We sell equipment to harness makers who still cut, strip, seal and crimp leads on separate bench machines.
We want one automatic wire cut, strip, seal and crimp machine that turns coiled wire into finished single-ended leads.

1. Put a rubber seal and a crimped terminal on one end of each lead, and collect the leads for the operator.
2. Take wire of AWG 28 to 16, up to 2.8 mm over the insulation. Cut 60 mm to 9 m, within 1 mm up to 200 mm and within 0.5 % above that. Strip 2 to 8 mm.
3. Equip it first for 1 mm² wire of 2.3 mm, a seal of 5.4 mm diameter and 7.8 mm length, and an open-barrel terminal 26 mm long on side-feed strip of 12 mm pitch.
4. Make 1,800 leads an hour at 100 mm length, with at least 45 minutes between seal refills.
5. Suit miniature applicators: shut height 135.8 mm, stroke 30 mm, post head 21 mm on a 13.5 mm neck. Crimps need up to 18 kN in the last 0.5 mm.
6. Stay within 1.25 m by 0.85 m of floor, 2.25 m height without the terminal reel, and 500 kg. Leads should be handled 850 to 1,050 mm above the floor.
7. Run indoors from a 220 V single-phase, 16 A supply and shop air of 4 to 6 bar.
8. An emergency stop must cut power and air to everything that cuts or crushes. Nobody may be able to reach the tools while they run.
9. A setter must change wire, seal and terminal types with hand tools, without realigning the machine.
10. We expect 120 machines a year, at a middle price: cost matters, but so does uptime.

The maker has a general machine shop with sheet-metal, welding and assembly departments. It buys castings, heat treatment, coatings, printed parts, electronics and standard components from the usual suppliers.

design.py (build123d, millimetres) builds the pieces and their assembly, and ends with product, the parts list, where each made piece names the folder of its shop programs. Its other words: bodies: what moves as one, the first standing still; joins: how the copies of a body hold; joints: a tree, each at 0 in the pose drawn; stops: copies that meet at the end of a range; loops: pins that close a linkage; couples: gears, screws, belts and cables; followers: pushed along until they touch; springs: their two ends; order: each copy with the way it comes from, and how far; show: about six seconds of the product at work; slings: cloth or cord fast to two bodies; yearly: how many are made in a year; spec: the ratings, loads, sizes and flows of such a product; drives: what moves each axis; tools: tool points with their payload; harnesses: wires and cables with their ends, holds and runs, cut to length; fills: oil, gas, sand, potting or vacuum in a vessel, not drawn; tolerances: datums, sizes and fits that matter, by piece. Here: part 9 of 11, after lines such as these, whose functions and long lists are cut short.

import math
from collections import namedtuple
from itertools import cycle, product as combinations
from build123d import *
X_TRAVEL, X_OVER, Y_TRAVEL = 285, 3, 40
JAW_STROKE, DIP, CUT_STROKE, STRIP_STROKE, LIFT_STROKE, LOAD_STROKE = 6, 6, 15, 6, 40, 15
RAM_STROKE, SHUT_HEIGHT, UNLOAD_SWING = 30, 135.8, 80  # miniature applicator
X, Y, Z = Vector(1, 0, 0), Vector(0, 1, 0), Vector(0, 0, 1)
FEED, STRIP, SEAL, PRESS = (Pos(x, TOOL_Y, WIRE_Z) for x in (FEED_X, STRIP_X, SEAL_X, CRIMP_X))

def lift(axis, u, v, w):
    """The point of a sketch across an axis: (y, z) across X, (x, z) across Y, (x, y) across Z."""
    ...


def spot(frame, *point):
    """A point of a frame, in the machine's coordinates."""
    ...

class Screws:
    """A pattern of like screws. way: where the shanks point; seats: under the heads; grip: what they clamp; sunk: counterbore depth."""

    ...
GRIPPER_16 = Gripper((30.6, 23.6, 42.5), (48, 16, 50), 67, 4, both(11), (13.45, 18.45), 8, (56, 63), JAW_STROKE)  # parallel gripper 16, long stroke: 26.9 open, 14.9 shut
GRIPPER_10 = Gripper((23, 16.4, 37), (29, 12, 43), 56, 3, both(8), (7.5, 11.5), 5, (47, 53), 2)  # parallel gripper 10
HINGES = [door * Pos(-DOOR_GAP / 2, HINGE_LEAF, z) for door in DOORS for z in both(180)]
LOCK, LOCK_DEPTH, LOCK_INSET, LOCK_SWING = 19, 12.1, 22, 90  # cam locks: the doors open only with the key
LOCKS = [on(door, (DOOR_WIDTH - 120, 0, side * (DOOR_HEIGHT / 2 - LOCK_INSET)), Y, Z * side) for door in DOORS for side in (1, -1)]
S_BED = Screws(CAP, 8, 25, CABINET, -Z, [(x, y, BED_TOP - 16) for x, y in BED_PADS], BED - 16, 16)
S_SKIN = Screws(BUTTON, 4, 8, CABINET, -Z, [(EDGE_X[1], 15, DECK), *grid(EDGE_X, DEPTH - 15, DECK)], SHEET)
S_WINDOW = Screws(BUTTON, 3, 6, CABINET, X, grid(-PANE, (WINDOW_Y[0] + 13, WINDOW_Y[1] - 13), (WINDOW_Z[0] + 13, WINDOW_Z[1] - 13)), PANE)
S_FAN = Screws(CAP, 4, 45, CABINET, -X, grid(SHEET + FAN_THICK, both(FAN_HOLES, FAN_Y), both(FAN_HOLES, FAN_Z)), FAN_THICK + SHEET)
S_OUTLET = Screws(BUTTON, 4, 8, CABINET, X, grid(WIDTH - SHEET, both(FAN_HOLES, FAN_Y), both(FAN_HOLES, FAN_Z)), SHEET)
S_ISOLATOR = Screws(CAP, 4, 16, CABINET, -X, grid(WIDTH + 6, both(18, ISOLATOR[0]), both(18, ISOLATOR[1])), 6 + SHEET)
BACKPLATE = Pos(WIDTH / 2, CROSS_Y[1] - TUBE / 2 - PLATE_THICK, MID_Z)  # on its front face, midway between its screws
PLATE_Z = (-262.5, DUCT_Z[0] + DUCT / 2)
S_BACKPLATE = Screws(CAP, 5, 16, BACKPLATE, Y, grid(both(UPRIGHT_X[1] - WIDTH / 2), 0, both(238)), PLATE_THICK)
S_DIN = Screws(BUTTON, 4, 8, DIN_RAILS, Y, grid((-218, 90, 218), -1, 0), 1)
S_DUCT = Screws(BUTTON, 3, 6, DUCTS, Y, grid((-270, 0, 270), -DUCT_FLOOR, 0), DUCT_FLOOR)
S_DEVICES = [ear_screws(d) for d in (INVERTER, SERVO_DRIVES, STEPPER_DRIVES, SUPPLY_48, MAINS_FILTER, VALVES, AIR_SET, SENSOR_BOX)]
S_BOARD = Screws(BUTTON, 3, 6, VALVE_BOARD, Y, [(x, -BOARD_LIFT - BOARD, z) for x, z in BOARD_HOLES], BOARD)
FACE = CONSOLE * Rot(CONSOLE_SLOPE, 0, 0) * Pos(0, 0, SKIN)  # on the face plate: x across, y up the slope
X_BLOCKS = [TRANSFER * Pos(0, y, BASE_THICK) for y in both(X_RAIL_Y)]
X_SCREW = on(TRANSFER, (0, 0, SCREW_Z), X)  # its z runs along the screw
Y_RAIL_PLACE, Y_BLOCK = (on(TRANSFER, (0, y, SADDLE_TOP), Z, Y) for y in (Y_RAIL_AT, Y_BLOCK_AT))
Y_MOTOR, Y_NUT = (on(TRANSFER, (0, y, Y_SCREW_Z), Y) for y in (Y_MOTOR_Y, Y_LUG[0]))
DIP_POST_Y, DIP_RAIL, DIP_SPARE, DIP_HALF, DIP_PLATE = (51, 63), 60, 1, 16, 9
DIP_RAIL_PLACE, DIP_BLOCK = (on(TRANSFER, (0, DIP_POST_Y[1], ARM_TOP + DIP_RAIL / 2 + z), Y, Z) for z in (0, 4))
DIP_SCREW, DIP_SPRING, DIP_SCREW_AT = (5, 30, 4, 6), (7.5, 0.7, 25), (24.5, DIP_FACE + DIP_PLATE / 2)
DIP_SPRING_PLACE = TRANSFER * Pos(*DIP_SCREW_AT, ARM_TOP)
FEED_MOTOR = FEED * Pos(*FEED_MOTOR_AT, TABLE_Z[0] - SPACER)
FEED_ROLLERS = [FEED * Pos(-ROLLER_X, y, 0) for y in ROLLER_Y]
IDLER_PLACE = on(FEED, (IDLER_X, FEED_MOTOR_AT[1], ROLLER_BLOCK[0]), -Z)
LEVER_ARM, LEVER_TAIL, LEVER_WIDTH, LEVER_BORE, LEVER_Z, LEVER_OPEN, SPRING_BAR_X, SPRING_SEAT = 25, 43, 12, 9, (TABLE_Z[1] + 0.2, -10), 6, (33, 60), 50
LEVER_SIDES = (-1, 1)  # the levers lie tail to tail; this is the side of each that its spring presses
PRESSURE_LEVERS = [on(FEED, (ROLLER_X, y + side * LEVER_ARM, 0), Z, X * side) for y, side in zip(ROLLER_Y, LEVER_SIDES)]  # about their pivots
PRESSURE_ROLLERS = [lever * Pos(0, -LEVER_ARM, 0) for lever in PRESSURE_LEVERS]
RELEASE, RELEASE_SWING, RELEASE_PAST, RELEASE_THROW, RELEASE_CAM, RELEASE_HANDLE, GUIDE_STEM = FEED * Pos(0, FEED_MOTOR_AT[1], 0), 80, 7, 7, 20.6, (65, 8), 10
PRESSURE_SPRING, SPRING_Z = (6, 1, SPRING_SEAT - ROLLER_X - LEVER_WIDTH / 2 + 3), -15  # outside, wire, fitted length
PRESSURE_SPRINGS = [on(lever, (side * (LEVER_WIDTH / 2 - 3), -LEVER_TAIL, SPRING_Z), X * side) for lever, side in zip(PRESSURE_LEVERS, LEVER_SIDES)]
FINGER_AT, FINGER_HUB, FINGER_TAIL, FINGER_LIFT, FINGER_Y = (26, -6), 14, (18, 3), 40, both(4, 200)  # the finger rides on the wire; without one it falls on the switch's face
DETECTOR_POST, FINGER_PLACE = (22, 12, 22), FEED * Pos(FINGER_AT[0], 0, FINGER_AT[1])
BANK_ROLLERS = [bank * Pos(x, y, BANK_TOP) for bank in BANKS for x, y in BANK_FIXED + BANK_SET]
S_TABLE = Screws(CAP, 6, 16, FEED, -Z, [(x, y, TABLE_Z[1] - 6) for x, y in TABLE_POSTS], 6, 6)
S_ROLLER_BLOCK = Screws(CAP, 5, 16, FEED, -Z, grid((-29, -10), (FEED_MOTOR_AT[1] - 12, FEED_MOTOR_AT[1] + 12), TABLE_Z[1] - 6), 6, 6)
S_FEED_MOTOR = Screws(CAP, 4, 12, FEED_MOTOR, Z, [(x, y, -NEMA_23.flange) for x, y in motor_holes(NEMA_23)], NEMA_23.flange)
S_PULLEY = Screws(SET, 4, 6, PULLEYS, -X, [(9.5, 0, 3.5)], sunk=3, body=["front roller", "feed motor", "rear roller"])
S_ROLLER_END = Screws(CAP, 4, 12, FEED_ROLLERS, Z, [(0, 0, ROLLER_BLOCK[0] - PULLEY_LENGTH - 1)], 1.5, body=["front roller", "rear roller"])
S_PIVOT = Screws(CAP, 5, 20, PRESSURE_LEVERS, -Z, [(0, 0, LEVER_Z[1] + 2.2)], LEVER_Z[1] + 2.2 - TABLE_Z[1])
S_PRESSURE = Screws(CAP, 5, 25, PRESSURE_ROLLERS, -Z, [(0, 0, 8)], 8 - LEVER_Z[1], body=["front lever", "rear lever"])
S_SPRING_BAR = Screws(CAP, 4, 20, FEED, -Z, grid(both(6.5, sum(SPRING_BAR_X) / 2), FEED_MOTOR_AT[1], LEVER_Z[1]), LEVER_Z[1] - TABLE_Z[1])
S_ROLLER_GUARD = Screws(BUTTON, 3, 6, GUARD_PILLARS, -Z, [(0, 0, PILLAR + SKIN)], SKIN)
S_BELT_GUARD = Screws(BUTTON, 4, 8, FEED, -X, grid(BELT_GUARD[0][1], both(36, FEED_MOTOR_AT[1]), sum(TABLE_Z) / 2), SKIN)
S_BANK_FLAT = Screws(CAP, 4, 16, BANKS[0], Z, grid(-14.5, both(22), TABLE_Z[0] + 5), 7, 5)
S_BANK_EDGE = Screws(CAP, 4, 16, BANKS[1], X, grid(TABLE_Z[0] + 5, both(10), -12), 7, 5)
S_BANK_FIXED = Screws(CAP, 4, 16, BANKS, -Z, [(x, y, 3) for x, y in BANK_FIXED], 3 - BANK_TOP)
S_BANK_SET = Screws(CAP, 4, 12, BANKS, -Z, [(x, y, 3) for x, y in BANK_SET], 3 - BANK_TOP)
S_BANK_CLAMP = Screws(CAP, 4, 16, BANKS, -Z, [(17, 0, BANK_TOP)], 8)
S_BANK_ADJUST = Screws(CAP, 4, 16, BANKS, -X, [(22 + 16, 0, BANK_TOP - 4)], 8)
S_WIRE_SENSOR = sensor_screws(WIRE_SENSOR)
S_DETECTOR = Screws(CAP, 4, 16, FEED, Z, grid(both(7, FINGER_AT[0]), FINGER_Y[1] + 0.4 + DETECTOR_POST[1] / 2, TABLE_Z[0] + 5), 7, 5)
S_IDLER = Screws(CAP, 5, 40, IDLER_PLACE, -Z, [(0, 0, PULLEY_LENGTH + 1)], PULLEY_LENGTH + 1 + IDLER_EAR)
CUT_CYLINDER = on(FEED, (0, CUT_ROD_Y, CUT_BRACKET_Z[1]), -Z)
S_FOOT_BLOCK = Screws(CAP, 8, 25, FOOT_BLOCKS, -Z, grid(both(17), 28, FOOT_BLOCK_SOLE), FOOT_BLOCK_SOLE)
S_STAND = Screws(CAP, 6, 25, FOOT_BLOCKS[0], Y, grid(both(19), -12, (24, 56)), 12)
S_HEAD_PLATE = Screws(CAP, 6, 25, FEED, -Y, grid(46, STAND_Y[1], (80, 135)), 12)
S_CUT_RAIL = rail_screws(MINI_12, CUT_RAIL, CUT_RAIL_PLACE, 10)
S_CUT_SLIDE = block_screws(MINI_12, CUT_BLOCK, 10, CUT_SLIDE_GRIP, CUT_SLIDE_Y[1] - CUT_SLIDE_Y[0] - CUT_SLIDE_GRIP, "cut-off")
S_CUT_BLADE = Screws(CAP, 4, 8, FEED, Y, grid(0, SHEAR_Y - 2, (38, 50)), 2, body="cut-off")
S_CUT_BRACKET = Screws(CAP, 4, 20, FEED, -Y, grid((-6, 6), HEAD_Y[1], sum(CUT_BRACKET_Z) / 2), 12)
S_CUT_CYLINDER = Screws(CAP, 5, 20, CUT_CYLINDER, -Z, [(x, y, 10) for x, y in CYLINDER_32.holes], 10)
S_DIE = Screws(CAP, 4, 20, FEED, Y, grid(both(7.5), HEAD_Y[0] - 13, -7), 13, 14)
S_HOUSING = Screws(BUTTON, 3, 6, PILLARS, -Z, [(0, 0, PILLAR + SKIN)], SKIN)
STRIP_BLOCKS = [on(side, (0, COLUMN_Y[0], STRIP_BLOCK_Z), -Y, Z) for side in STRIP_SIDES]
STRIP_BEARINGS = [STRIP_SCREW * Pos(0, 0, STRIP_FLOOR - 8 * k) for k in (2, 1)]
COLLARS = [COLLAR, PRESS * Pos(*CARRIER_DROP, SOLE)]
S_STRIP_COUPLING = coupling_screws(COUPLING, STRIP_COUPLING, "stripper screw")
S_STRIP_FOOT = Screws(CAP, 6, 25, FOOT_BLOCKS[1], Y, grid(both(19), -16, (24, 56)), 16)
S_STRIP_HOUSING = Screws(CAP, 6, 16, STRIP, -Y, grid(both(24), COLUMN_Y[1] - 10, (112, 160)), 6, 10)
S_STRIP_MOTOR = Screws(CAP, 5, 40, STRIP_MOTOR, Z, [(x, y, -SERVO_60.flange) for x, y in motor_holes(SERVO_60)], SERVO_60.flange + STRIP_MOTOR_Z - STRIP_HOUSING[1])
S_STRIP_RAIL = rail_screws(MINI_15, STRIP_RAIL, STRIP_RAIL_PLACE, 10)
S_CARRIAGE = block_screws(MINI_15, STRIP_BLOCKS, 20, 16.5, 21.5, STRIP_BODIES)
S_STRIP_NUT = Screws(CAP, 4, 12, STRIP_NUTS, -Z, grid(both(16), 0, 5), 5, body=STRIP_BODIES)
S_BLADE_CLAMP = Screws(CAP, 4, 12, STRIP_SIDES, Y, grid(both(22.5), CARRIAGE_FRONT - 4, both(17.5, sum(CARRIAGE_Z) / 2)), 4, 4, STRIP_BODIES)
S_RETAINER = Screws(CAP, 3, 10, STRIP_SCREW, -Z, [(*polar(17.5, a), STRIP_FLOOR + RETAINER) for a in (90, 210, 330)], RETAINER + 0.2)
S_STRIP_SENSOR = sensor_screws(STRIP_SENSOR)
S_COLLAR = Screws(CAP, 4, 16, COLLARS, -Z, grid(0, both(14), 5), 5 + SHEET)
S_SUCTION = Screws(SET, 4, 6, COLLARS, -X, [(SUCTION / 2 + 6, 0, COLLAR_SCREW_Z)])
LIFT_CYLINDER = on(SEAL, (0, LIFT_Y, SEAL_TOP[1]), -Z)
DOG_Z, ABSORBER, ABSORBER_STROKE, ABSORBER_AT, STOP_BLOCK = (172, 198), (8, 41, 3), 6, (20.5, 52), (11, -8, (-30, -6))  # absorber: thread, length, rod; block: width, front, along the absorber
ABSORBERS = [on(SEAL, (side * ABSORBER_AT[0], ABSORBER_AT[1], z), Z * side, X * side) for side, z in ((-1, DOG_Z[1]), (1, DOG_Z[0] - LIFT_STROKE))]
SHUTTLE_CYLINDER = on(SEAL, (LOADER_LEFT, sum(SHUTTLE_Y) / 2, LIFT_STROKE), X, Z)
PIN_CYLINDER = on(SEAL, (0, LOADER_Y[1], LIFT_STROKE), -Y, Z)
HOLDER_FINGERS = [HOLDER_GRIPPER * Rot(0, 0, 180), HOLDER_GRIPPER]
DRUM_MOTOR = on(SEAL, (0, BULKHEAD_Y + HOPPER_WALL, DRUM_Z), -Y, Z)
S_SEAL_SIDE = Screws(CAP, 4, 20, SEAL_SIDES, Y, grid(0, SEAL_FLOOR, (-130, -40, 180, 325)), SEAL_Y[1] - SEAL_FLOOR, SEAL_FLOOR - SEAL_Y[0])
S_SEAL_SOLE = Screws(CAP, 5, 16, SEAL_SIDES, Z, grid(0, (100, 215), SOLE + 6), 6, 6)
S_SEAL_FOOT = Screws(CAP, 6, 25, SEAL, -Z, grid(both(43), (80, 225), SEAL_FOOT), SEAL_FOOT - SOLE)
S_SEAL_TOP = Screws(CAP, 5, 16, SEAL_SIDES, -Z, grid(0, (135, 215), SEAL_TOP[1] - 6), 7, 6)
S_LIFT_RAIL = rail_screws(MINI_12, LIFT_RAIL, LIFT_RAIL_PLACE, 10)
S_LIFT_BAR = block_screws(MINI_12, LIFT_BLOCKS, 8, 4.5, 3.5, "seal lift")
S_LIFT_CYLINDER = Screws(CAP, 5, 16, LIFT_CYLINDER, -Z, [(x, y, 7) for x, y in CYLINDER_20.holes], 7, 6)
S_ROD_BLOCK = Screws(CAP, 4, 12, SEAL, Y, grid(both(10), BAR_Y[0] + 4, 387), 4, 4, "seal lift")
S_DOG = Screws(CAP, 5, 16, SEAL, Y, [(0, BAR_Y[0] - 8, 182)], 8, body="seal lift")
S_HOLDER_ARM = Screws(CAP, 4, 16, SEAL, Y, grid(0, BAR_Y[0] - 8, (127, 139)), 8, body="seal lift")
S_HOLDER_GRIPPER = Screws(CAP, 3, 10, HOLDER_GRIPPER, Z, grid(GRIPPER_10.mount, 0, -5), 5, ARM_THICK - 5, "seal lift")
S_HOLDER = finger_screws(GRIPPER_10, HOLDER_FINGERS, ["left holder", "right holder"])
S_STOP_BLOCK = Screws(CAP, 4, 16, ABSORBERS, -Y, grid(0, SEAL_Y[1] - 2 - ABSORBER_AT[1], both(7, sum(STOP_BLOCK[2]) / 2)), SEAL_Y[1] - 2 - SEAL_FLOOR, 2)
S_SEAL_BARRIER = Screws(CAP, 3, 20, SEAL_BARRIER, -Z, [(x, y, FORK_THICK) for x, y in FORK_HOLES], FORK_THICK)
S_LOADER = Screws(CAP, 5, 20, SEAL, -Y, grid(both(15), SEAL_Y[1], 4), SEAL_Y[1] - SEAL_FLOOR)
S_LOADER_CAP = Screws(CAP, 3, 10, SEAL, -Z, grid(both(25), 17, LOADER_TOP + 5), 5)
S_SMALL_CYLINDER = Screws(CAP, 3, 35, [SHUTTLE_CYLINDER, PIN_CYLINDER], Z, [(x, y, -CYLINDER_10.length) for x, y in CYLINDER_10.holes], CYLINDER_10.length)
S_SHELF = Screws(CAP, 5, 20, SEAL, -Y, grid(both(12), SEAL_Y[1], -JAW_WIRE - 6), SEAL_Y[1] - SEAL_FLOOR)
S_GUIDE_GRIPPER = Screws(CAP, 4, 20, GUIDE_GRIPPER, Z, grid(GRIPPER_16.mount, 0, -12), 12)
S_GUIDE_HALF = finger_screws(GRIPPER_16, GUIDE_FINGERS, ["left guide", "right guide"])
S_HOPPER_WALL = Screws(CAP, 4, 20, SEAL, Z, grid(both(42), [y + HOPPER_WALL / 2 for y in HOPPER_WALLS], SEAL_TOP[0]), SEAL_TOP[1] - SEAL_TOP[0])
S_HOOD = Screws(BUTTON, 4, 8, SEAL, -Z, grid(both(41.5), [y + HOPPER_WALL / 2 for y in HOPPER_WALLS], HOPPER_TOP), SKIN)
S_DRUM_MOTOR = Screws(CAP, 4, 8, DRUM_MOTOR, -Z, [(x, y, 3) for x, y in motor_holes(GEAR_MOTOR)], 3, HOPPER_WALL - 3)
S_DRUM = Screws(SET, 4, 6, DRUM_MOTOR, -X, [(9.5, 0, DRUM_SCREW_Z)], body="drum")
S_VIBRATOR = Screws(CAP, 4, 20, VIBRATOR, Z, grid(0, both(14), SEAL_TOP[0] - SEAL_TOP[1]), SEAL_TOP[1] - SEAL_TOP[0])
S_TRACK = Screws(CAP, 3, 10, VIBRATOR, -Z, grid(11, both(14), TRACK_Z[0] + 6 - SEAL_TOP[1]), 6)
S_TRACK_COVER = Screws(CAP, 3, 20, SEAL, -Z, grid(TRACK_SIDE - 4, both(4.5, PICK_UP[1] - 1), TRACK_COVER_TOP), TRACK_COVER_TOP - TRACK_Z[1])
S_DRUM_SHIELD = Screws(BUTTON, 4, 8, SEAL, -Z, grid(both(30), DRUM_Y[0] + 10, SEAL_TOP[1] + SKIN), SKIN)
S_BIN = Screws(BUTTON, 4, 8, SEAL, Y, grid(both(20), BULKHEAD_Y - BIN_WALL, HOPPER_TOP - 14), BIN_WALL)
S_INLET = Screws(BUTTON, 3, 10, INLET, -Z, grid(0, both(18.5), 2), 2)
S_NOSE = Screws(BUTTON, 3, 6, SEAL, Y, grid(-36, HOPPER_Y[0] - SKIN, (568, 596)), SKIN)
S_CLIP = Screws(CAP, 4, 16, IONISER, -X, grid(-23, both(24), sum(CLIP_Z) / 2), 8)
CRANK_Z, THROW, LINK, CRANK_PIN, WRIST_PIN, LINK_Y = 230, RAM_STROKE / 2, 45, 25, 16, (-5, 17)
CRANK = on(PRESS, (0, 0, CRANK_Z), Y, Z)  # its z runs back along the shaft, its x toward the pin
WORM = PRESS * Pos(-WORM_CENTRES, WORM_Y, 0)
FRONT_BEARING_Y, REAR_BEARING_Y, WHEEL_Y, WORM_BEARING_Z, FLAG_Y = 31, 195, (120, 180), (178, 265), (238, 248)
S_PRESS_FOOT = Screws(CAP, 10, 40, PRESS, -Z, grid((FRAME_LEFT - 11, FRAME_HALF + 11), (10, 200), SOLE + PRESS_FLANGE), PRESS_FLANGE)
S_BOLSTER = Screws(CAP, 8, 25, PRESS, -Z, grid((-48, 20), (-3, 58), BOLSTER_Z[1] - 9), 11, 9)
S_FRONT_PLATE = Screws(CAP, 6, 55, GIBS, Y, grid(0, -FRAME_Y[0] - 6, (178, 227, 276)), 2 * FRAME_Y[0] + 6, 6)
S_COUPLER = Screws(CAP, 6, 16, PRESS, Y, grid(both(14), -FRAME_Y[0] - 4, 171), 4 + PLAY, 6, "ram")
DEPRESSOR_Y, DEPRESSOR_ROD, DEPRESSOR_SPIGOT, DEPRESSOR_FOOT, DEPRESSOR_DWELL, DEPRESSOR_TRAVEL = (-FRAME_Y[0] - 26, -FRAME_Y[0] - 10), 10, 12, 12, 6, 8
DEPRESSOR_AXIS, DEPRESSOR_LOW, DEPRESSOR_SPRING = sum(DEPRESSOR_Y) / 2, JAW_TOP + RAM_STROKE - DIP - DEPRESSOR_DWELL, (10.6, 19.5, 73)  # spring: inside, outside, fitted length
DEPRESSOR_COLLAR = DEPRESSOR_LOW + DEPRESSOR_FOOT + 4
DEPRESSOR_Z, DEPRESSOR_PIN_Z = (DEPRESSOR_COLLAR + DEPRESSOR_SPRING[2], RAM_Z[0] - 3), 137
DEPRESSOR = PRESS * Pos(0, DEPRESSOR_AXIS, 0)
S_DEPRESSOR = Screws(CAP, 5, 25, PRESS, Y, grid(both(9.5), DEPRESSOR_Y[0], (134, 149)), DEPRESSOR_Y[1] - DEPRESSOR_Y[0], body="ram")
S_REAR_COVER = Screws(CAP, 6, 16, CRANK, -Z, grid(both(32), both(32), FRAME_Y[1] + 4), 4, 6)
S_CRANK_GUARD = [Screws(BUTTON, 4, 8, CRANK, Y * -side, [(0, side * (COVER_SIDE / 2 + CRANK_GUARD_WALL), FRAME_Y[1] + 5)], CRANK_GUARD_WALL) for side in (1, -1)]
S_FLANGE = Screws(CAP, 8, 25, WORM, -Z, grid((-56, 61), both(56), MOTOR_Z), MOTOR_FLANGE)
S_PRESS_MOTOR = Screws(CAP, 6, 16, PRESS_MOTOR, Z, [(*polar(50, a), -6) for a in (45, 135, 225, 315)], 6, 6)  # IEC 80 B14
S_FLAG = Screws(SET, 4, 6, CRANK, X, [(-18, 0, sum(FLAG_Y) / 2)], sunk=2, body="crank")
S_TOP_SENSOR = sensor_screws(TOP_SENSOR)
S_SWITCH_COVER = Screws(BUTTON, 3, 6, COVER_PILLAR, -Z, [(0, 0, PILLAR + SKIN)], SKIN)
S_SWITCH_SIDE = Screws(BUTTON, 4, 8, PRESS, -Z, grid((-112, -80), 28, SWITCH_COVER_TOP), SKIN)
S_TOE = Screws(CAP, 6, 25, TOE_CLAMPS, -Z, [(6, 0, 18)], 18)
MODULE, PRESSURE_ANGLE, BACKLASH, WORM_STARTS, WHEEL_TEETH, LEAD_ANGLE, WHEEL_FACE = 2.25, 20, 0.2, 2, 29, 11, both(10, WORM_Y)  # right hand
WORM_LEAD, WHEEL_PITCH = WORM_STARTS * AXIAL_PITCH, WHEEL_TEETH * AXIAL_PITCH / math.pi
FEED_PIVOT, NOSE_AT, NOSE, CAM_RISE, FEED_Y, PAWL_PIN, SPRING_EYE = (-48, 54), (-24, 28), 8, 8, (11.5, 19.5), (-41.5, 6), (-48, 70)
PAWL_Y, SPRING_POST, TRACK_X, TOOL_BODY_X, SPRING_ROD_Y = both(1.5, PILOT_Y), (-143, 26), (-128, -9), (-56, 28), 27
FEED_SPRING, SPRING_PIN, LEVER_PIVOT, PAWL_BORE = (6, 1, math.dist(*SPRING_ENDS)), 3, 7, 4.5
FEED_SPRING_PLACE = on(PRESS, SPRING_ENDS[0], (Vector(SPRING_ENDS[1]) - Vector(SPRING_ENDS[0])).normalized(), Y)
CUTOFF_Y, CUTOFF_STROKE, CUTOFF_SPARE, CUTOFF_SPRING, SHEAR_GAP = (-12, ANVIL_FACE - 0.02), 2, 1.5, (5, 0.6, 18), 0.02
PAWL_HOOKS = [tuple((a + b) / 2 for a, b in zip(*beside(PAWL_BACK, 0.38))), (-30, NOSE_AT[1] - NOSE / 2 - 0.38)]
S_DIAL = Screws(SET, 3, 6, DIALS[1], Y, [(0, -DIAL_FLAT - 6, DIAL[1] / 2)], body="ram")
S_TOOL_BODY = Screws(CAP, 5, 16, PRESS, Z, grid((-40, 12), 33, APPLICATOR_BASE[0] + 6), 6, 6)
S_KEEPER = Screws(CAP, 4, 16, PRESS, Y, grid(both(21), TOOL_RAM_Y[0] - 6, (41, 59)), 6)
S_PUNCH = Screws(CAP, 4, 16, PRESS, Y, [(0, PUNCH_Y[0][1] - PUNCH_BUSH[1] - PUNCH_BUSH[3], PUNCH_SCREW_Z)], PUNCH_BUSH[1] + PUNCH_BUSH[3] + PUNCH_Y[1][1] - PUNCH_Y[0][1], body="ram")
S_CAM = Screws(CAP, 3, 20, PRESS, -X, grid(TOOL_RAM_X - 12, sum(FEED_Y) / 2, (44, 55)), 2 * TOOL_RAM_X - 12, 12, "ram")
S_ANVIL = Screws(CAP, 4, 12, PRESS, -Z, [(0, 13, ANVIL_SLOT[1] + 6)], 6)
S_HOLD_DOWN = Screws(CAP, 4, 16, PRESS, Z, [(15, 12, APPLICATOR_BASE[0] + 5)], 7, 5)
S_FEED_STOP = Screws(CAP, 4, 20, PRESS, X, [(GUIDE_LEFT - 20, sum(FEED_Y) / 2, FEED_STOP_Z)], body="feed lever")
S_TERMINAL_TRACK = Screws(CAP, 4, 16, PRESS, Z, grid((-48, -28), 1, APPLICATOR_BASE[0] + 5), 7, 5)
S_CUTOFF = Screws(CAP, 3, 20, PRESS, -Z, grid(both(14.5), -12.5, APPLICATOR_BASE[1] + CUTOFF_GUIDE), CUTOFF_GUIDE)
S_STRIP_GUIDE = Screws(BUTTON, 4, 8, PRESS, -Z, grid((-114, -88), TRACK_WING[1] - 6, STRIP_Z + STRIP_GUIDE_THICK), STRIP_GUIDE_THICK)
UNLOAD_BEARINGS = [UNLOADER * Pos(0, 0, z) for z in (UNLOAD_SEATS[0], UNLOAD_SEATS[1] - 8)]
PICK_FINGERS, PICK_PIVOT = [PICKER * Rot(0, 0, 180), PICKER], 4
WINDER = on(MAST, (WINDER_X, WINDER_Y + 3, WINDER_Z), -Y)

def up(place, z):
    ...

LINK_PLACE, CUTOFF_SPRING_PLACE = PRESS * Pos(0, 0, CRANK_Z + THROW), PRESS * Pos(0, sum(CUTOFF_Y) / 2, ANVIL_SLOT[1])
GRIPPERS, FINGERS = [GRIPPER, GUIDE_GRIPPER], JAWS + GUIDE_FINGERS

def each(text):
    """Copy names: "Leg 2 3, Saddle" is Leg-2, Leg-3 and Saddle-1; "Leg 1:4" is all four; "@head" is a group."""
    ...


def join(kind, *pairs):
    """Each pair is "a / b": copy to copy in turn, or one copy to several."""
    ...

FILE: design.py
JOINS = [
    *join("weld", "Cross rail 1:3 / Base rail 1", "Cross rail 1:3 / Base rail 2", "Cross rail 4:6 / Top rail 1", "Cross rail 4:6 / Top rail 2",
          "Leg 1:4 / Base rail 1 1 2 2", "Leg 1:4 / Top rail 1 1 2 2", "Upright 1 2 / Cross rail 2", "Upright 1 2 / Cross rail 5", "Foot plate 1:4 / Base rail 1 1 2 2",
          "Bed pad 1:6 / Top rail 1 1 2 2 1 2", "Cable bar / Top rail 1 2", "Floor pan / Base rail 1 2", "Left wall / Leg 1 2, Base rail 1, Top rail 1, Panel tab 1 3 5 7 9",
          "Right wall / Leg 3 4, Base rail 2, Top rail 2, Panel tab 2 4 6 8 10", "Rear wall / Leg 2 4, Cross rail 3 6",
          "Tray / Cover, Tray back", "Tray wall / Cover, Tray back", "Wire hood / Cover", "Console cheek 1 2 / Console shell", "Hopper hood / Hopper cheek 1 2",
          "Left guard cheek, Right guard cheek / Unloader guard", "Guide tunnel / Terminal guide", "Reel spindle / Mast rod", "Hinge nut 1:8 / Rear wall", "Hinge nut 9:12 / Door 1", "Hinge nut 13:16 / Door 2",
          "Earth stud 1 2 / Right wall", "Earth stud 3 / Console shell", "Earth stud 4 5 / Door 1 2", "Earth stud 6 7 / Rear wall", "Earth stud 8 / Left wall",
          "Earth stud 9:14 / Top band, Front panel, Plinth, Cross rail 4 1 1"),
    *join("press", "Station dowel 1:10 / Bed plate", "Dowel pin 7 8 / Saddle", "Dowel pin 13 / Loader", "Dowel pin 1:6, Wire guide 1:3 / Feed table", "Dowel pin 9:12 / Stripper column", "Guide tube / Cutter die",
          "Roller bearing outer 1:4 / Roller block", "Roller bearing inner 1:4 / Feed roller 1 2", "Spindle bearing outer 1 2 / Stripper housing", "Spindle bearing inner 1 2 / Twin screw",
          "Spindle bearing outer 3 4 / Unloader housing", "Spindle bearing inner 3 4 / Unloader spindle", "Main bearing outer, Lip seal 1, Needle bearing, Upper worm bearing outer / Press frame",
          "Main bearing inner, Rear bearing inner, Wheel key / Crankshaft", "Rear bearing outer, Lip seal 2 / Rear cover", "Upper worm bearing inner / Worm", "Screw shield / Blade carriage 2", "Dowel pin 14 15 / Applicator base",
          "Link bush, Wrist bush / Link", "Wrist pin / Ram", "Depressor rod / Wire depressor, Dowel pin 16", "Station dowel 11:14 / Bolster",
          "Anchor pin 2 / Feed lever", "Anchor pin 1 / Spring rod", "Spring rod / Applicator body", "Ejector, Carrier tube / Scrap pipe 1 2", "Ioniser / Ioniser clip",
          "Ejector / Suction tube", "Tube union / Seal tube, Loader tube", "Branch fitting 1 2, Speed controller 1 2 / Valve island", "Hopper plug / Hopper inlet", "Drum insert / Seal drum"),  # these are push-in collets, a plug in its inlet and a heat-set insert
    *join("clamp", "Servo coupling 1 / Ball screw, Transfer motor shaft", "Servo coupling 2 / Twin screw, Stripper motor shaft", "Unloader coupling / Unloader spindle, Unloader motor shaft",
          "Arm hub / Unloader spindle", "Winder arm / Mast rod", "Edge guard / Backplate"),
    *join("snap", "Power switch / Console face", "Lamp switch / Switch cover", "Grommet / Left wall", "Panel clip 1:4 / Touch panel", "Scrap filter / Scrap lid",
          "Cover circlip / Rear cover", "Worm circlip / Worm", "Way grommet 1 2 / Backplate", "Deck grommet 1:9 / Deck skin", "Guard grommet 1:3 / Unloader guard", "Duct lid 1:3 / Wiring duct 1:3",
          "Breaker, Small breaker, Contactor, Safety relay, Control supply, Controller / DIN rail 1", "Terminal row, Earth terminals / DIN rail 2"),
    *join("glue", "Screen / Touch panel", "Buffer 1 2 / Fixed support, Free support", "Rating plate / Front plate", "Loader tube / Loader", "Slug hood / Suction tube",
          "Tie mount 1:6 17 / Cross rail 2", "Tie mount 20 / Top rail 1", "Tie mount 22 23 / Upright 1", "Tie mount 24 25 / Backplate",
          "Tie mount 7:9 / Seal side 1 1 2", "Tie mount 10 / Left guard cheek", "Tie mount 11:14 18 19 21 36 40 / Press frame", "Tie mount 15 16 / Deck skin, Chain bracket",
          "Tie mount 26 27 / Stripper column", "Tie mount 28:30 38 39 / Seal side 2 2 1 1 1", "Tie mount 31 32 / Cutter stand", "Tie mount 33 34 / Cross rail 4", "Tie mount 35 / Bed plate", "Tie mount 37 / Chain bracket"),
    *join("rests", "Scrap bin / Floor pan", "Scrap lid / Scrap bin", "Hopper lid / Seal bin, Hopper bulkhead"),
]

def joint(kind, name, parent, place, axis, limits=None, **more):
    """Through the origin of a place, along an axis of that place."""
    way = (place * Pos(axis)).position - place.position
    return {"name": name, "type": kind, "on": parent, "moves": name, "at": spot(place, 0, 0, 0), "axis": [round(c, 6) for c in way], **({"range": list(limits)} if limits else {}), **more}


def hinge(*args, **more):
    return joint("hinge", *args, **more)


def slide(*args, **more):
    return joint("slide", *args, **more)


def stop(name, at, pair):
    return {"joint": name, "at": at, "between": each(pair)}


def drive(name, pair, rated, peak, speed, **more):
    return {"joint": name, "by": each(pair), "rated": rated, "peak": peak, "speed": speed, **more}


def couple(follows, driver, pair, **more):
    return {"follows": follows, "drive": driver, "between": each(pair), **more}


def in_press(x, z, y=0):
    return PRESS * Pos(x, y, z)


X_LEAD, Y_LEAD, STRIP_LEAD, DOOR_SWING, PICK_SWING = 16, 16, 4, 180, 90
# What is set by hand (crimp dials, straightener slides, belt idler, reel disc, drag plate, the console's swivel, lamp and nozzle), the brake's lever and the switches stand as set, without joints
JOINTS = [
    hinge("left door", "frame", HINGES[0], Z, (0, DOOR_SWING), holds_by=each("Door catch 1, Door 1"), after={"lock 1": LOCK_SWING, "lock 2": LOCK_SWING}),
    hinge("right door", "frame", HINGES[2], Z, (0, DOOR_SWING), holds_by=each("Door catch 2, Door 2"), after={"lock 3": LOCK_SWING, "lock 4": LOCK_SWING}),
    *[hinge(f"lock {k + 1}", ("left door", "right door")[k // 2], place, Z, holds_by=each(f"Door lock {k + 1}, Lock barrel {k + 1}")) for k, place in enumerate(LOCKS)],
    slide("carriage", "frame", X_BLOCKS[0], X, (-X_TRAVEL, X_OVER)), hinge("transfer screw", "frame", X_SCREW, Z),
    slide("reach", "carriage", Y_BLOCK, X, (0, Y_TRAVEL)), hinge("reach screw", "carriage", Y_MOTOR, Z), slide("dip", "reach", DIP_BLOCK, -X, (0, DIP + DIP_SPARE)),
    *[slide(name, parent, up(place, GRIPPER_16.guide[2]), -X, (0, JAW_STROKE))
      for name, parent, place in zip(("left jaw", "right jaw", "left guide", "right guide"), ("dip", "dip", "frame", "frame"), FINGERS)],
    *[slide(f"{side} holder", "seal lift", up(place, GRIPPER_10.guide[2]), -X, (0, GRIPPER_10.stroke)) for side, place in zip(("left", "right"), HOLDER_FINGERS)],
    hinge("feed motor", "frame", FEED_MOTOR, Z), hinge("front roller", "frame", FEED_ROLLERS[0], Z), hinge("rear roller", "frame", FEED_ROLLERS[1], Z),
    *[hinge(f"{end} lever", "frame", up(place, LEVER_Z[1]), Z * side, (0, LEVER_OPEN)) for end, place, side in zip(("front", "rear"), PRESSURE_LEVERS, LEVER_SIDES)],
    hinge("release", "frame", up(RELEASE, LEVER_Z[1]), Z, (0, RELEASE_SWING), holds_by="hand"),
    *[hinge(f"{end} idler", f"{end} lever", place, Z) for end, place in zip(("front", "rear"), PRESSURE_ROLLERS)],
    hinge("belt idler", "frame", up(IDLER_PLACE, 12), Z), hinge("wire finger", "frame", FINGER_PLACE * Pos(0, sum(FINGER_Y) / 2, 0), Y, (0, FINGER_LIFT), holds_by="load"),
    *[hinge(f"straightener {k + 1}", "frame", up(place, 4), Z) for k, place in enumerate(BANK_ROLLERS)],
    slide("cut-off", "frame", CUT_CYLINDER, Z, (0, CUT_STROKE)),
    slide("upper blade", "frame", STRIP_BLOCKS[0], -X, (0, STRIP_STROKE)), slide("lower blade", "frame", STRIP_BLOCKS[1], -X, (0, STRIP_STROKE)),
    hinge("stripper screw", "frame", STRIP_BEARINGS[1], Z),
    slide("seal lift", "frame", LIFT_CYLINDER, Z, (0, LIFT_STROKE)), slide("shuttle", "frame", SHUTTLE_CYLINDER, Z, (0, LOAD_STROKE)),
    slide("upper absorber", "frame", ABSORBERS[0], -Z, (-ABSORBER_STROKE, 0)), slide("lower absorber", "frame", ABSORBERS[1], -Z, (0, ABSORBER_STROKE)),
    slide("seal pin", "frame", PIN_CYLINDER, Z, (0, LOAD_STROKE), after={"shuttle": LOAD_STROKE}), hinge("drum", "frame", DRUM_MOTOR, Z),
    hinge("crank", "frame", up(CRANK, FRONT_BEARING_Y), Z), hinge("worm", "frame", up(WORM, CRANK_Z), Z), hinge("link", "crank", LINK_PLACE, Y),
    slide("ram", "frame", in_press(0, CRANK_Z), -Z, (0, RAM_STROKE)), slide("depressor", "ram", up(DEPRESSOR, DEPRESSOR_PIN_Z), Z, (0, DEPRESSOR_TRAVEL)),
    hinge("feed lever", "frame", in_press(*FEED_PIVOT, FEED_Y[0]), Y, (0, 18)), hinge("pawl", "feed lever", in_press(*PAWL_PIN, PAWL_Y[1]), Y, (-25, 5)),
    slide("shear", "frame", CUTOFF_SPRING_PLACE, -Z, (0, CUTOFF_STROKE + CUTOFF_SPARE)),
    hinge("unloader", "frame", UNLOAD_BEARINGS[0], -Z, (0, UNLOAD_SWING)),
    *[hinge(f"{side} finger", "unloader", place * Pos(PICK_PIVOT, 0, 0), Y, (0, PICK_SWING)) for side, place in zip(("left", "right"), PICK_FINGERS)],
    hinge("spool", "frame", WINDER, Z),
]
AIR_SLIDES = {  # stroke, cylinder and piston, newtons at 5 bar; the cut of AWG 16 takes 200 N
    "left jaw": (JAW_STROKE, "Gripper 1, Gripper finger 1", 34), "right jaw": (JAW_STROKE, "Gripper 1, Gripper finger 2", 34),
    "left guide": (JAW_STROKE, "Gripper 2, Gripper finger 3", 34), "right guide": (JAW_STROKE, "Gripper 2, Gripper finger 4", 34),
    "left holder": (GRIPPER_10.stroke, "Holder gripper, Holder finger 1", 7), "right holder": (GRIPPER_10.stroke, "Holder gripper, Holder finger 2", 7),
    "cut-off": (CUT_STROKE, "Cutter cylinder, Cutter piston", 400), "seal lift": (LIFT_STROKE, "Lift cylinder, Lift piston", 155),
    "shuttle": (LOAD_STROKE, "Small cylinder 1, Small piston 1", 39), "seal pin": (LOAD_STROKE, "Small cylinder 2, Small piston 2", 39),
}
END_STOPS = {"seal lift": "Stop dog, Shock absorber 2", "shuttle": "Shuttle, Dowel pin 13"}  # the cylinders' own strokes are longer
STOPS = [
    *[stop(name, 0, pair) for name, (_, pair, _) in AIR_SLIDES.items() if name != "seal lift"],
    *[stop(name, stroke, END_STOPS.get(name, pair)) for name, (stroke, pair, _) in AIR_SLIDES.items()],
    stop("carriage", X_OVER, "Ball nut, Buffer 1"), stop("carriage", -X_TRAVEL, "Ball nut, Buffer 2"),
    stop("reach", 0, "Small block 1, Dowel pin 7"), stop("reach", Y_TRAVEL, "Small block 1, Dowel pin 8"),
    stop("upper blade", 0, "Stripper block 1, Dowel pin 9"), stop("upper blade", STRIP_STROKE, "Stripper block 1, Dowel pin 10"),
    stop("lower blade", 0, "Stripper block 2, Dowel pin 11"), stop("lower blade", STRIP_STROKE, "Stripper block 2, Dowel pin 12"),
    stop("front lever", 0, "Pressure lever 1, Dowel pin 1"), stop("front lever", LEVER_OPEN, "Pressure lever 1, Dowel pin 2"),
    stop("rear lever", 0, "Pressure lever 2, Dowel pin 3"), stop("rear lever", LEVER_OPEN, "Pressure lever 2, Dowel pin 4"),
    stop("wire finger", 0, "Detector finger, Feed table"), stop("wire finger", FINGER_LIFT, "Detector finger, Feed table"),
    stop("left door", 0, "Door 1, Door catch 1"), stop("left door", DOOR_SWING, "Hinge door leaf 1, Hinge wall leaf 1"),
    stop("right door", 0, "Door 2, Door catch 2"), stop("right door", DOOR_SWING, "Hinge door leaf 3, Hinge wall leaf 3"),
    stop("shear", 0, "Carrier shear, Shear guide"), stop("shear", CUTOFF_STROKE + CUTOFF_SPARE, "Carrier shear, Applicator base"),
    {"joint": "feed lever", "at": 0, "between": [*S_FEED_STOP.copies, "Applicator body-1"]}, stop("seal lift", 0, "Stop dog, Shock absorber 1"),
    *[stop("upper absorber", at, "Absorber rod 1, Shock absorber 1") for at in (-ABSORBER_STROKE, 0)],
    *[stop("lower absorber", at, "Absorber rod 2, Shock absorber 2") for at in (0, ABSORBER_STROKE)],
    *[stop("depressor", at, "Dowel pin 16, Depressor guide") for at in (0, DEPRESSOR_TRAVEL)],
    stop("dip", 0, "Dip bracket, Dip screw"), stop("dip", DIP + DIP_SPARE, "Dip bracket, Reach arm"),
    stop("release", 0, "Release cam, Dowel pin 5"), stop("release", RELEASE_SWING, "Release cam, Dowel pin 6"),
]
CRANK_TORQUE = 59  # N m: 0.75 kW at 1400 rpm through the worm, 14.5:1 at 80 %; it pulls out at 2.2 times that. For light crimps the inverter goes to 70 Hz, 0.45 s a stroke
DRIVES = [
    drive("carriage", "Transfer motor, Transfer motor shaft", 440, 1300, 1250), drive("reach", "Reach motor, Reach screw", 45, 80, 400),
    drive("feed motor", "Stepper 1, Stepper shaft 1", 0.8, 1.1, 4800), drive("upper blade", "Stripper motor, Stripper motor shaft", 200, 600, 100),
    drive("crank", "Press motor, Press motor shaft", CRANK_TORQUE, round(2.2 * CRANK_TORQUE), 580, brake=True), drive("unloader", "Unloader motor, Unloader motor shaft", 2, 2.5, 360),
    drive("drum", "Gear motor 1, Gear motor shaft 1", 1.2, 1.5, 180), drive("spool", "Gear motor 2, Gear motor shaft 2", 1.2, 1.5, 180),
    *[drive(name, pair, force, 1.2 * force, 300) for name, (_, pair, force) in AIR_SLIDES.items()],
    *[drive(f"{side} finger", f"Picker, Picker finger {k + 1}", 0.16, 0.19, 900) for k, side in enumerate(("left", "right"))],
]
COUPLES = [
    couple("transfer screw", "carriage", "Ball screw, Ball nut", ratio=-360 / X_LEAD, unit=True),
    couple("reach screw", "reach", "Reach screw, Reach nut", ratio=-360 / Y_LEAD, unit=True),
    couple("stripper screw", "upper blade", "Twin screw, Twin screw nut 1", ratio=360 / STRIP_LEAD, unit=True),
    couple("lower blade", "stripper screw", "Twin screw nut 2, Twin screw", ratio=STRIP_LEAD / 360, unit=True),
    couple("front roller", "feed motor", "Pulley 1 2", belt="Feed belt-1"), couple("rear roller", "feed motor", "Pulley 3 2", belt="Feed belt-1"),
    couple("belt idler", "feed motor", "Belt idler, Pulley 2", belt="Feed belt-1", crossed=True), couple("worm", "crank", "Worm, Worm wheel", ratio=-WHEEL_TEETH / WORM_STARTS),
]
FOLLOWERS = [{"joint": name, "between": each(pair), "toward": way} for name, pair, way in (
    ("feed lever", "Feed lever, Feed cam", -1), ("pawl", "Feed pawl, Terminal track", 1), ("depressor", "Wire depressor, Shear guide", -1), ("shear", "Carrier shear, Wire depressor", -1),
    ("upper absorber", "Absorber rod 1, Stop dog", -1), ("lower absorber", "Absorber rod 2, Stop dog", -1),
    ("dip", "Right jaw, Wire depressor", -1), ("front lever", "Pressure lever 1, Release cam", -1), ("rear lever", "Pressure lever 2, Release cam", -1))]
SPRINGS = [{"copy": copy, "from": [first, spot(place, 0, 0, 0)], "to": [second, spot(place, 0, 0, size[2])]} for copy, first, second, place, size in (
    ("Pressure spring-1", "front lever", "frame", PRESSURE_SPRINGS[0], PRESSURE_SPRING), ("Pressure spring-2", "rear lever", "frame", PRESSURE_SPRINGS[1], PRESSURE_SPRING),
    ("Feed spring-1", "frame", "feed lever", FEED_SPRING_PLACE, FEED_SPRING), ("Shear spring-1", "frame", "shear", CUTOFF_SPRING_PLACE, CUTOFF_SPRING),
    ("Dip spring-1", "reach", "dip", DIP_SPRING_PLACE, DIP_SPRING), ("Depressor spring-1", "depressor", "ram", up(DEPRESSOR, DEPRESSOR_COLLAR), DEPRESSOR_SPRING))]
SPRINGS.append({"copy": "Pawl spring-1", "from": ["pawl", spot(PRESS, *lift(Y, *PAWL_HOOKS[0], PAWL_Y[0]))], "to": ["feed lever", spot(PRESS, *lift(Y, *PAWL_HOOKS[1], FEED_Y[0] + 5))]})


# ---------------------------------------------------------------- product: order of assembly
UP, DOWN, LEFT, RIGHT, FRONT, BACK = Z, -Z, -X, X, -Y, Y  # where a piece comes from
ON_FACE = FACE.z_axis.direction


def put(text, way=None, travel=60, **more):
    return {"put": each(text), **({"from": [round(c, 6) for c in way], "travel": travel} if way is not None else {}), **more}


def lead_in(text, *moves):
    return {"put": each(text), "path": [list(move) for move in moves]}


def reach_in(screws, clear, *ways):
    """Screws that are brought in from the side, each by the next of the ways, so far above their seats."""
    return [{"put": [copy], "path": [list(place.z_axis.direction * clear), list(way)]} for copy, place, way in zip(screws.copies, screws.places, cycle(ways))]


def steps(*items):
    """Steps as they are; a pattern of screws becomes one step for each way that they come from."""
    found = []
    for item in items:
        if not isinstance(item, Screws):
            found.append(item)
            continue
        ways = {}
        for copy, place in zip(item.copies, item.places):
            ways.setdefault(tuple(round(c, 6) + 0.0 for c in place.z_axis.direction), []).append(copy)
        found += [{"put": names, "from": list(way), "travel": item.length + item.sunk + 1} for way, names in ways.items()]
    return found


def group(name, *items):
    return {"group": name, "steps": steps(*items)}


# Screws and nuts on moving pieces, in the press and on the vibrator are set with medium thread locker.
ORDER = steps(
    put("Base rail 1"), put("Cross rail 1:3", RIGHT), put("Base rail 2", RIGHT), put("Foot plate 1:4, Floor pan", DOWN, 30), put("Leg 1:4, Upright 1 2", UP), put("Top rail 1 2", UP),
    put("Cross rail 4:6", UP), put("Bed pad 1:6", UP), lead_in("Cable bar", 10 * DOWN, 900 * LEFT), put("Left wall", LEFT), put("Right wall", RIGHT),
    group("rear wall", put("Rear wall"), put("Hinge nut 1:8", FRONT)), put("@rear wall", BACK),
    put("Panel tab 1 3 5 7 9", RIGHT, 30), put("Panel tab 2 4 6 8 10", LEFT, 30),
    put("Foot nut 1:4", DOWN, 20), *[put(f"Levelling foot {k}, Foot pad {k}", DOWN) for k in range(1, 5)],
    *[lead_in(f"Earth {piece} {numbers}", *moves) for piece in ("stud", "nut") for numbers, *moves in (("1 2", 80 * LEFT, 400 * FRONT), ("6 7", 100 * FRONT, 600 * UP), ("8", 80 * RIGHT, 400 * FRONT))],
    lead_in("Tie mount 20", 10 * DOWN, 60 * RIGHT, 400 * FRONT), lead_in("Tie mount 22 23", 10 * LEFT, 60 * FRONT, 60 * RIGHT, 400 * FRONT),
    lead_in("Tie mount 1 3:6 17", 20 * UP, 400 * FRONT), lead_in("Tie mount 2", 20 * UP, 400 * FRONT), lead_in("Tie mount 33 34", 20 * DOWN, 200 * FRONT),
    put("Bed plate", UP), S_BED, lead_in("Tie mount 35", 150 * DOWN, 300 * BACK), put("Deck skin", UP), S_SKIN, put("Deck grommet 1:9", UP),

    group("backplate", put("Backplate"), put("Edge guard", DOWN), put("DIN rail 1 2, Wiring duct 1:3, Board spacer 1:4, Way grommet 1 2, Tie mount 24 25", FRONT), S_DIN, S_DUCT,
          put("Controller, Control supply, Safety relay, Contactor, Breaker, Small breaker, Terminal row, Earth terminals", FRONT),
          put("Inverter, Servo drive 1 2, Stepper drive 1:3, Stepper supply, Mains filter, Valve board", FRONT, 150), put("Valve island, Air set, Sensor box", BACK), *S_DEVICES, S_BOARD,
          put("Branch fitting 1 2, Speed controller 1 2", BACK)),
    {**lead_in("@backplate", 60 * DOWN, 400 * FRONT), "turn": {"at": spot(BACKPLATE, 0, -60, PLATE_Z[1]), "axis": list(X), "angle": -35}}, S_BACKPLATE,  # its top goes in first
    *[step for piece in ("stud", "nut") for step in (put(f"Earth {piece} 12 14", FRONT), lead_in(f"Earth {piece} 13", 30 * UP, 200 * FRONT))],
    put("Filter grille 1, Window, Air coupling, Grommet", LEFT), put("Filter grille 2, Mains gland, Isolator handle", RIGHT), lead_in("Fan, Bulkhead nut", 60 * RIGHT, 300 * FRONT),
    lead_in("Isolator, Gland nut", 53 * LEFT, 300 * FRONT), *reach_in(S_FAN, 60, 300 * FRONT), *reach_in(S_OUTLET, 60, 300 * FRONT), S_WINDOW, S_ISOLATOR,

    group("crank cover", put("Rear cover"), put("Rear bearing inner, Rear bearing outer", FRONT), put("Cover circlip", FRONT), put("Cover ring", FRONT), put("Lip seal 2", BACK)),
    group("press drive", put("Press motor, Fan cowl, Press motor shaft"), put("Motor flange", DOWN), S_PRESS_MOTOR),
    group("link", put("Link"), put("Link bush, Wrist bush", FRONT), put("Flush nipple 1", UP)),
    group("bolster", put("Bolster"), put("Station dowel 11:14", UP)),
    group("switch cover", put("Switch cover"), put("Lamp switch", FRONT), put("Work lamp", UP), put("Thin nut 1", DOWN, 15)),
    group("press", put("Press frame"), put("Main bearing inner, Main bearing outer", FRONT), put("Lip seal 1", BACK, 140), put("Crankshaft", FRONT, 280),
          put("Needle bearing", UP, 120),
          lead_in("Wheel key", 5 * UP, 130 * BACK), put("Worm wheel", BACK, 140), put("Wheel spacer", BACK, 110), put("@crank cover", BACK, 90), S_REAR_COVER,
          put("Proximity switch 4", BACK), S_TOP_SENSOR, put("Seal sleeve", BACK, 70), put("Crank flag", BACK), S_FLAG, put("Crank nut", BACK), put("Crank guard", BACK), *S_CRANK_GUARD,
          put("Worm", UP, 120, lead=round(WORM_LEAD, 4), at=spot(WORM, 0, 0, CRANK_Z)), put("Upper worm bearing inner, Upper worm bearing outer", UP), put("Worm circlip, Oil breather", UP),
          put("@press drive", UP), *reach_in(S_FLANGE, 40, 120 * FRONT, 120 * BACK), put("@link", FRONT), put("Ram", FRONT), put("Wrist pin", FRONT), put("Gib 1 2", FRONT), put("Front plate", FRONT), S_FRONT_PLATE, put("Rating plate", FRONT),
          put("Ram coupler", FRONT), S_COUPLER, put("@bolster", FRONT, 120), S_BOLSTER, put("Grease nipple, Flush nipple 2", UP), put("Tie mount 11:14 19 21", BACK), put("Tie mount 18", FRONT, 130), put("Tie mount 36 40", LEFT), put("Oil plug 1 2", BACK), put("Pillar 4", FRONT),
          put("@switch cover", FRONT, 90), S_SWITCH_COVER, S_SWITCH_SIDE),
    put("@press", UP), S_PRESS_FOOT, put("Station dowel 1 2", UP, 40),
    group("dials", put("Ram post"), put("Crimp dial", DOWN), {"put": S_DIAL.copies, "from": list(FRONT), "travel": 20}, put("Insulation dial", DOWN)),
    group("tool ram", put("Tool ram"), put("Conductor punch", FRONT), put("Punch spacer", FRONT), put("Insulation punch", FRONT), put("Punch bush", FRONT), S_PUNCH, put("Feed cam", LEFT), S_CAM,
          put("Long pin 1 2", UP), put("@dials", UP), put("Ball plunger 1 2, Lock screw 3", BACK)),
    group("feed stop", {"put": S_FEED_STOP.copies}, put("Stop nut", RIGHT)),
    group("feed lever", put("Feed lever"), put("Pawl sleeve", FRONT), put("Pawl spring", FRONT), put("Feed pawl", FRONT), put("Pawl pin, Anchor pin 2", FRONT), put("@feed stop", LEFT)),
    group("applicator", put("Applicator base"), put("Anvil, Terminal track, Dowel pin 14 15", UP), S_ANVIL, S_TERMINAL_TRACK, put("Terminal sensor", DOWN), put("Thin nut 2", DOWN),
          put("Terminal stripper", UP), S_HOLD_DOWN, put("Drag plate", UP), put("Drag spring 1 2", UP), put("Drag screw 1 2", UP), put("Shear spring", UP), put("Carrier shear", UP),
          put("Shear guide", FRONT), S_CUTOFF, put("Applicator body", UP), S_TOOL_BODY, put("Strip guide", LEFT, 130), S_STRIP_GUIDE, put("@tool ram", UP, 90), put("Keeper plate", FRONT), S_KEEPER,
          lead_in("@feed lever", 2.2 * UP, 60 * FRONT), put("Feed pivot", FRONT), put("Spring rod", LEFT), put("Anchor pin 1", FRONT), put("Feed spring", FRONT)),
    group("depressor", put("Wire depressor"), put("Depressor rod", UP), put("Depressor spring", UP, 130), put("Depressor guide", UP), put("Dowel pin 16", FRONT)),
    put("@applicator", FRONT, 120), put("Toe clamp 1", LEFT), put("Toe clamp 2", RIGHT),
    *[{"put": [copy], "path": [list(31 * UP), list(16 * BACK), list(150 * way)]} for copy, way in zip(S_TOE.copies, (LEFT, RIGHT))], put("@depressor", FRONT), S_DEPRESSOR,
    group("scrap lid", put("Scrap lid"), put("Scrap filter", UP)),
    lead_in("Scrap bin", 15 * UP, 150 * BACK, 100 * UP, 300 * BACK), lead_in("@scrap lid", 20 * UP, 450 * BACK), lead_in("Scrap pipe 1 2", 12 * UP, 400 * BACK),
    lead_in("Ejector", 30 * UP, 60 * RIGHT, 80 * DOWN, 400 * BACK), put("Tube collar 1 2", UP), S_COLLAR, put("Suction tube", UP, 120), put("Slug hood", RIGHT),
    {**lead_in("Carrier tube", 168 * UP, 300 * FRONT), "turn": {"at": spot(COLLARS[1], 0, 0, 0), "axis": list(Z), "angle": 90}}, S_SUCTION,

    group("loader", put("Loader"), put("Dowel pin 13", UP), put("Shuttle", UP), put("Small cylinder 1, Small piston 1", LEFT), put("Push pin", BACK), put("Small cylinder 2, Small piston 2", BACK), S_SMALL_CYLINDER,
          put("Loader cap", UP), S_LOADER_CAP, put("Seal ejector", UP), put("Seal sensor", LEFT), S_SEAL_BARRIER),
    group("split guide", put("Gripper shelf"), put("Gripper 2, Gripper finger 3 4", UP), S_GUIDE_GRIPPER, put("Left guide half", LEFT), put("Right guide half", RIGHT), S_GUIDE_HALF),
    group("seal drum", put("Seal drum"), put("Drum insert", S_DRUM.places[0].z_axis.direction, 15)),
    group("drum", put("Hopper bulkhead"), put("Gear motor 1, Gear motor shaft 1", BACK), S_DRUM_MOTOR, put("Seal bin", FRONT), S_BIN, put("@seal drum", FRONT, 90), S_DRUM),
    group("hopper hood", put("Hopper hood"), put("Hopper cheek 1", LEFT), put("Hopper cheek 2", RIGHT)),
    group("seal track", put("Seal track"), put("Air fitting 3", DOWN), put("Track cover", UP), S_TRACK_COVER),
    group("seal holder", put("Holder arm"), put("Holder gripper, Holder finger 1 2", DOWN), S_HOLDER_GRIPPER, put("Left holder half", LEFT), put("Right holder half", RIGHT), S_HOLDER),
    *[group(f"lift stop {k}", put(f"Stop block {k}"), put(f"Shock absorber {k}, Absorber rod {k}", way), put(f"Lock screw {k}", FRONT)) for k, way in ((1, UP), (2, DOWN))],
    group("seal station", put("Seal channel"), put("@lift stop 1, @lift stop 2", FRONT), S_STOP_BLOCK,
          put("Lift rail", FRONT), S_LIFT_RAIL, put("Small block 3 4", UP, 240), put("@loader, @split guide", FRONT), S_LOADER, S_SHELF,
          put("Seal side 1 2", BACK), S_SEAL_SIDE, put("Seal foot", DOWN), S_SEAL_SOLE, put("Seal top", UP, 90), S_SEAL_TOP,
          put("Lift cylinder, Lift piston", UP), S_LIFT_CYLINDER, lead_in("Rod block", 12 * DOWN, 60 * FRONT), put("Lift bar", FRONT), S_LIFT_BAR, S_ROD_BLOCK,
          put("Stop dog, @seal holder", FRONT), S_DOG, S_HOLDER_ARM, put("Vibrator", UP), S_VIBRATOR, put("@seal track", UP), S_TRACK,
          put("Drum shield", BACK), S_DRUM_SHIELD, put("Loader tube", BACK, 240), lead_in("Tube union", 20 * UP, 150 * BACK), put("Seal tube", UP, 420),
          put("Hopper front", UP), put("@drum", BACK, 90), S_HOPPER_WALL, put("@hopper hood", BACK, 240), S_HOOD, put("Hopper lid", UP), put("Hopper inlet, Hopper nose", FRONT), S_INLET, S_NOSE,
          put("Hopper plug", FRONT), put("Ioniser clip", RIGHT), S_CLIP, put("Ioniser", DOWN, 110), put("Tie mount 7 8 30 38 39", LEFT), put("Tie mount 9", RIGHT)),
    put("@seal station", UP), *reach_in(S_SEAL_FOOT, 34, 300 * BACK),
    lead_in("Station dowel 3", 38 * UP, 300 * BACK), lead_in("Station dowel 4", 32 * UP, 12 * RIGHT, 800 * UP), put("Tie mount 28 29", RIGHT),

    group("stripper drive", put("Stripper motor, Stripper motor shaft"), put("Servo coupling 2", DOWN), {"put": S_STRIP_COUPLING.copies[1:], "from": list(FRONT), "travel": 20}),
    group("lower carriage", put("Blade carriage 2"), put("Screw shield", UP)),
    group("twin screw", put("Twin screw"), put("Blade carriage 1", UP, 160), put("Twin screw nut 1", UP, 120), put("@lower carriage", DOWN, 120), put("Twin screw nut 2", DOWN), S_STRIP_NUT),  # each nut from its own end
    group("stripper head", put("Stripper housing"), put("Spindle bearing inner 1, Spindle bearing outer 1", UP, 100), put("Spindle bearing inner 2, Spindle bearing outer 2", UP, 100),
          put("Bearing retainer", UP, 80), {"put": S_RETAINER.copies, "from": list(UP), "travel": 80}, put("@twin screw", DOWN, 90), put("Lock nut 2", UP, 80), put("Stripper motor plate", UP), put("@stripper drive", UP), S_STRIP_MOTOR,
          {"put": S_STRIP_COUPLING.copies[:1], "from": list(FRONT), "travel": 40}),
    group("stripper", put("Stripper column"), put("Foot block 2", BACK), S_STRIP_FOOT, put("Stripper rail", FRONT), S_STRIP_RAIL, put("Stripper block 1 2", UP, 160), put("Dowel pin 9:12, Proximity switch 6", FRONT), S_STRIP_SENSOR,
          put("@stripper head", FRONT), S_STRIP_HOUSING, S_CARRIAGE, put("Tie mount 26 27", BACK)),
    put("@stripper", BACK, 380), put("Stripping blade 1 2", FRONT), put("Blade clamp 1 2", FRONT), S_BLADE_CLAMP,

    group("cutter drive", put("Cutter bracket"), put("Cutter cylinder, Cutter piston", UP), S_CUT_CYLINDER),
    group("cutter", put("Head plate"), put("Short rail 2, Cutter die", FRONT), S_CUT_RAIL, S_DIE, put("Guide tube", BACK, 90), put("Small block 2", UP, 90), put("Cutter slide", FRONT), S_CUT_SLIDE,
          put("Cutter blade", FRONT), S_CUT_BLADE, put("@cutter drive", UP), S_CUT_BRACKET, put("Pillar 1:3", FRONT), put("Cutter housing", FRONT, 90), S_HOUSING,
          put("Cutter stand", BACK), S_HEAD_PLATE, put("Foot block 1", BACK), S_STAND, put("Nozzle base, Nozzle hose, Nozzle tip", FRONT), put("Tie mount 31 32", BACK)),
    put("@cutter", UP), S_FOOT_BLOCK, put("Station dowel 5:8", UP, 34),
    group("straighteners", put("Straightener base 1 2"), put("Straightener slide 1", UP), put("Straightener slide 2", LEFT), S_BANK_CLAMP, S_BANK_ADJUST,
          *[put(f"Groove roller hub {k + 1}, Groove roller {k + 1}", place.z_axis.direction) for k, place in enumerate(BANK_ROLLERS)], S_BANK_FIXED, S_BANK_SET),
    group("detector", put("Detector post"), put("Detector finger", FRONT), put("Feed pivot 2", FRONT)),
    group("feed", put("Roller block"), *[put(f"Roller bearing inner {k}, Roller bearing outer {k}", UP) for k in (3, 4)], put("Roller inner sleeve 1 2, Roller outer sleeve 1 2", UP),
          *[put(f"Roller bearing inner {k}, Roller bearing outer {k}", UP) for k in (1, 2)], put("Feed table", UP), S_ROLLER_BLOCK,
          put("Release cam", UP), put("Dowel pin 1:6, Wire guide 1:3", UP), put("Feed roller 1 2", UP, 90), put("Roller shim 1 2", DOWN),
          put("Pulley 1:3, Motor spacer 1:4", DOWN), put("Roller washer 1 2", DOWN), S_ROLLER_END, put("Stepper 1, Stepper shaft 1", DOWN), S_FEED_MOTOR, S_PULLEY,
          put("Feed belt", in_place="wound"), put("Idler hub, Belt idler", LEFT), S_IDLER, lead_in("Idler nut", 14 * UP, 40 * LEFT),
          put("Belt guard", DOWN, 130), S_BELT_GUARD, put("Pillar 5 6, Proximity switch 3", UP), S_WIRE_SENSOR, put("@detector", UP), S_DETECTOR, put("Pressure lever 1 2", UP), put("Pivot bush 1 2", UP), S_PIVOT,
          *[put(f"Pressure roller hub {k}, Pressure roller {k}", UP) for k in (1, 2)], S_PRESSURE, put("Pressure spring 1 2", RIGHT), put("Spring bar", RIGHT), S_SPRING_BAR,
          put("@straighteners", UP), S_BANK_FLAT, S_BANK_EDGE),
    put("Table post 1:4", UP), lead_in("@feed", 2 * UP, 40 * BACK, 200 * UP), S_TABLE, put("Roller guard", UP), S_ROLLER_GUARD,
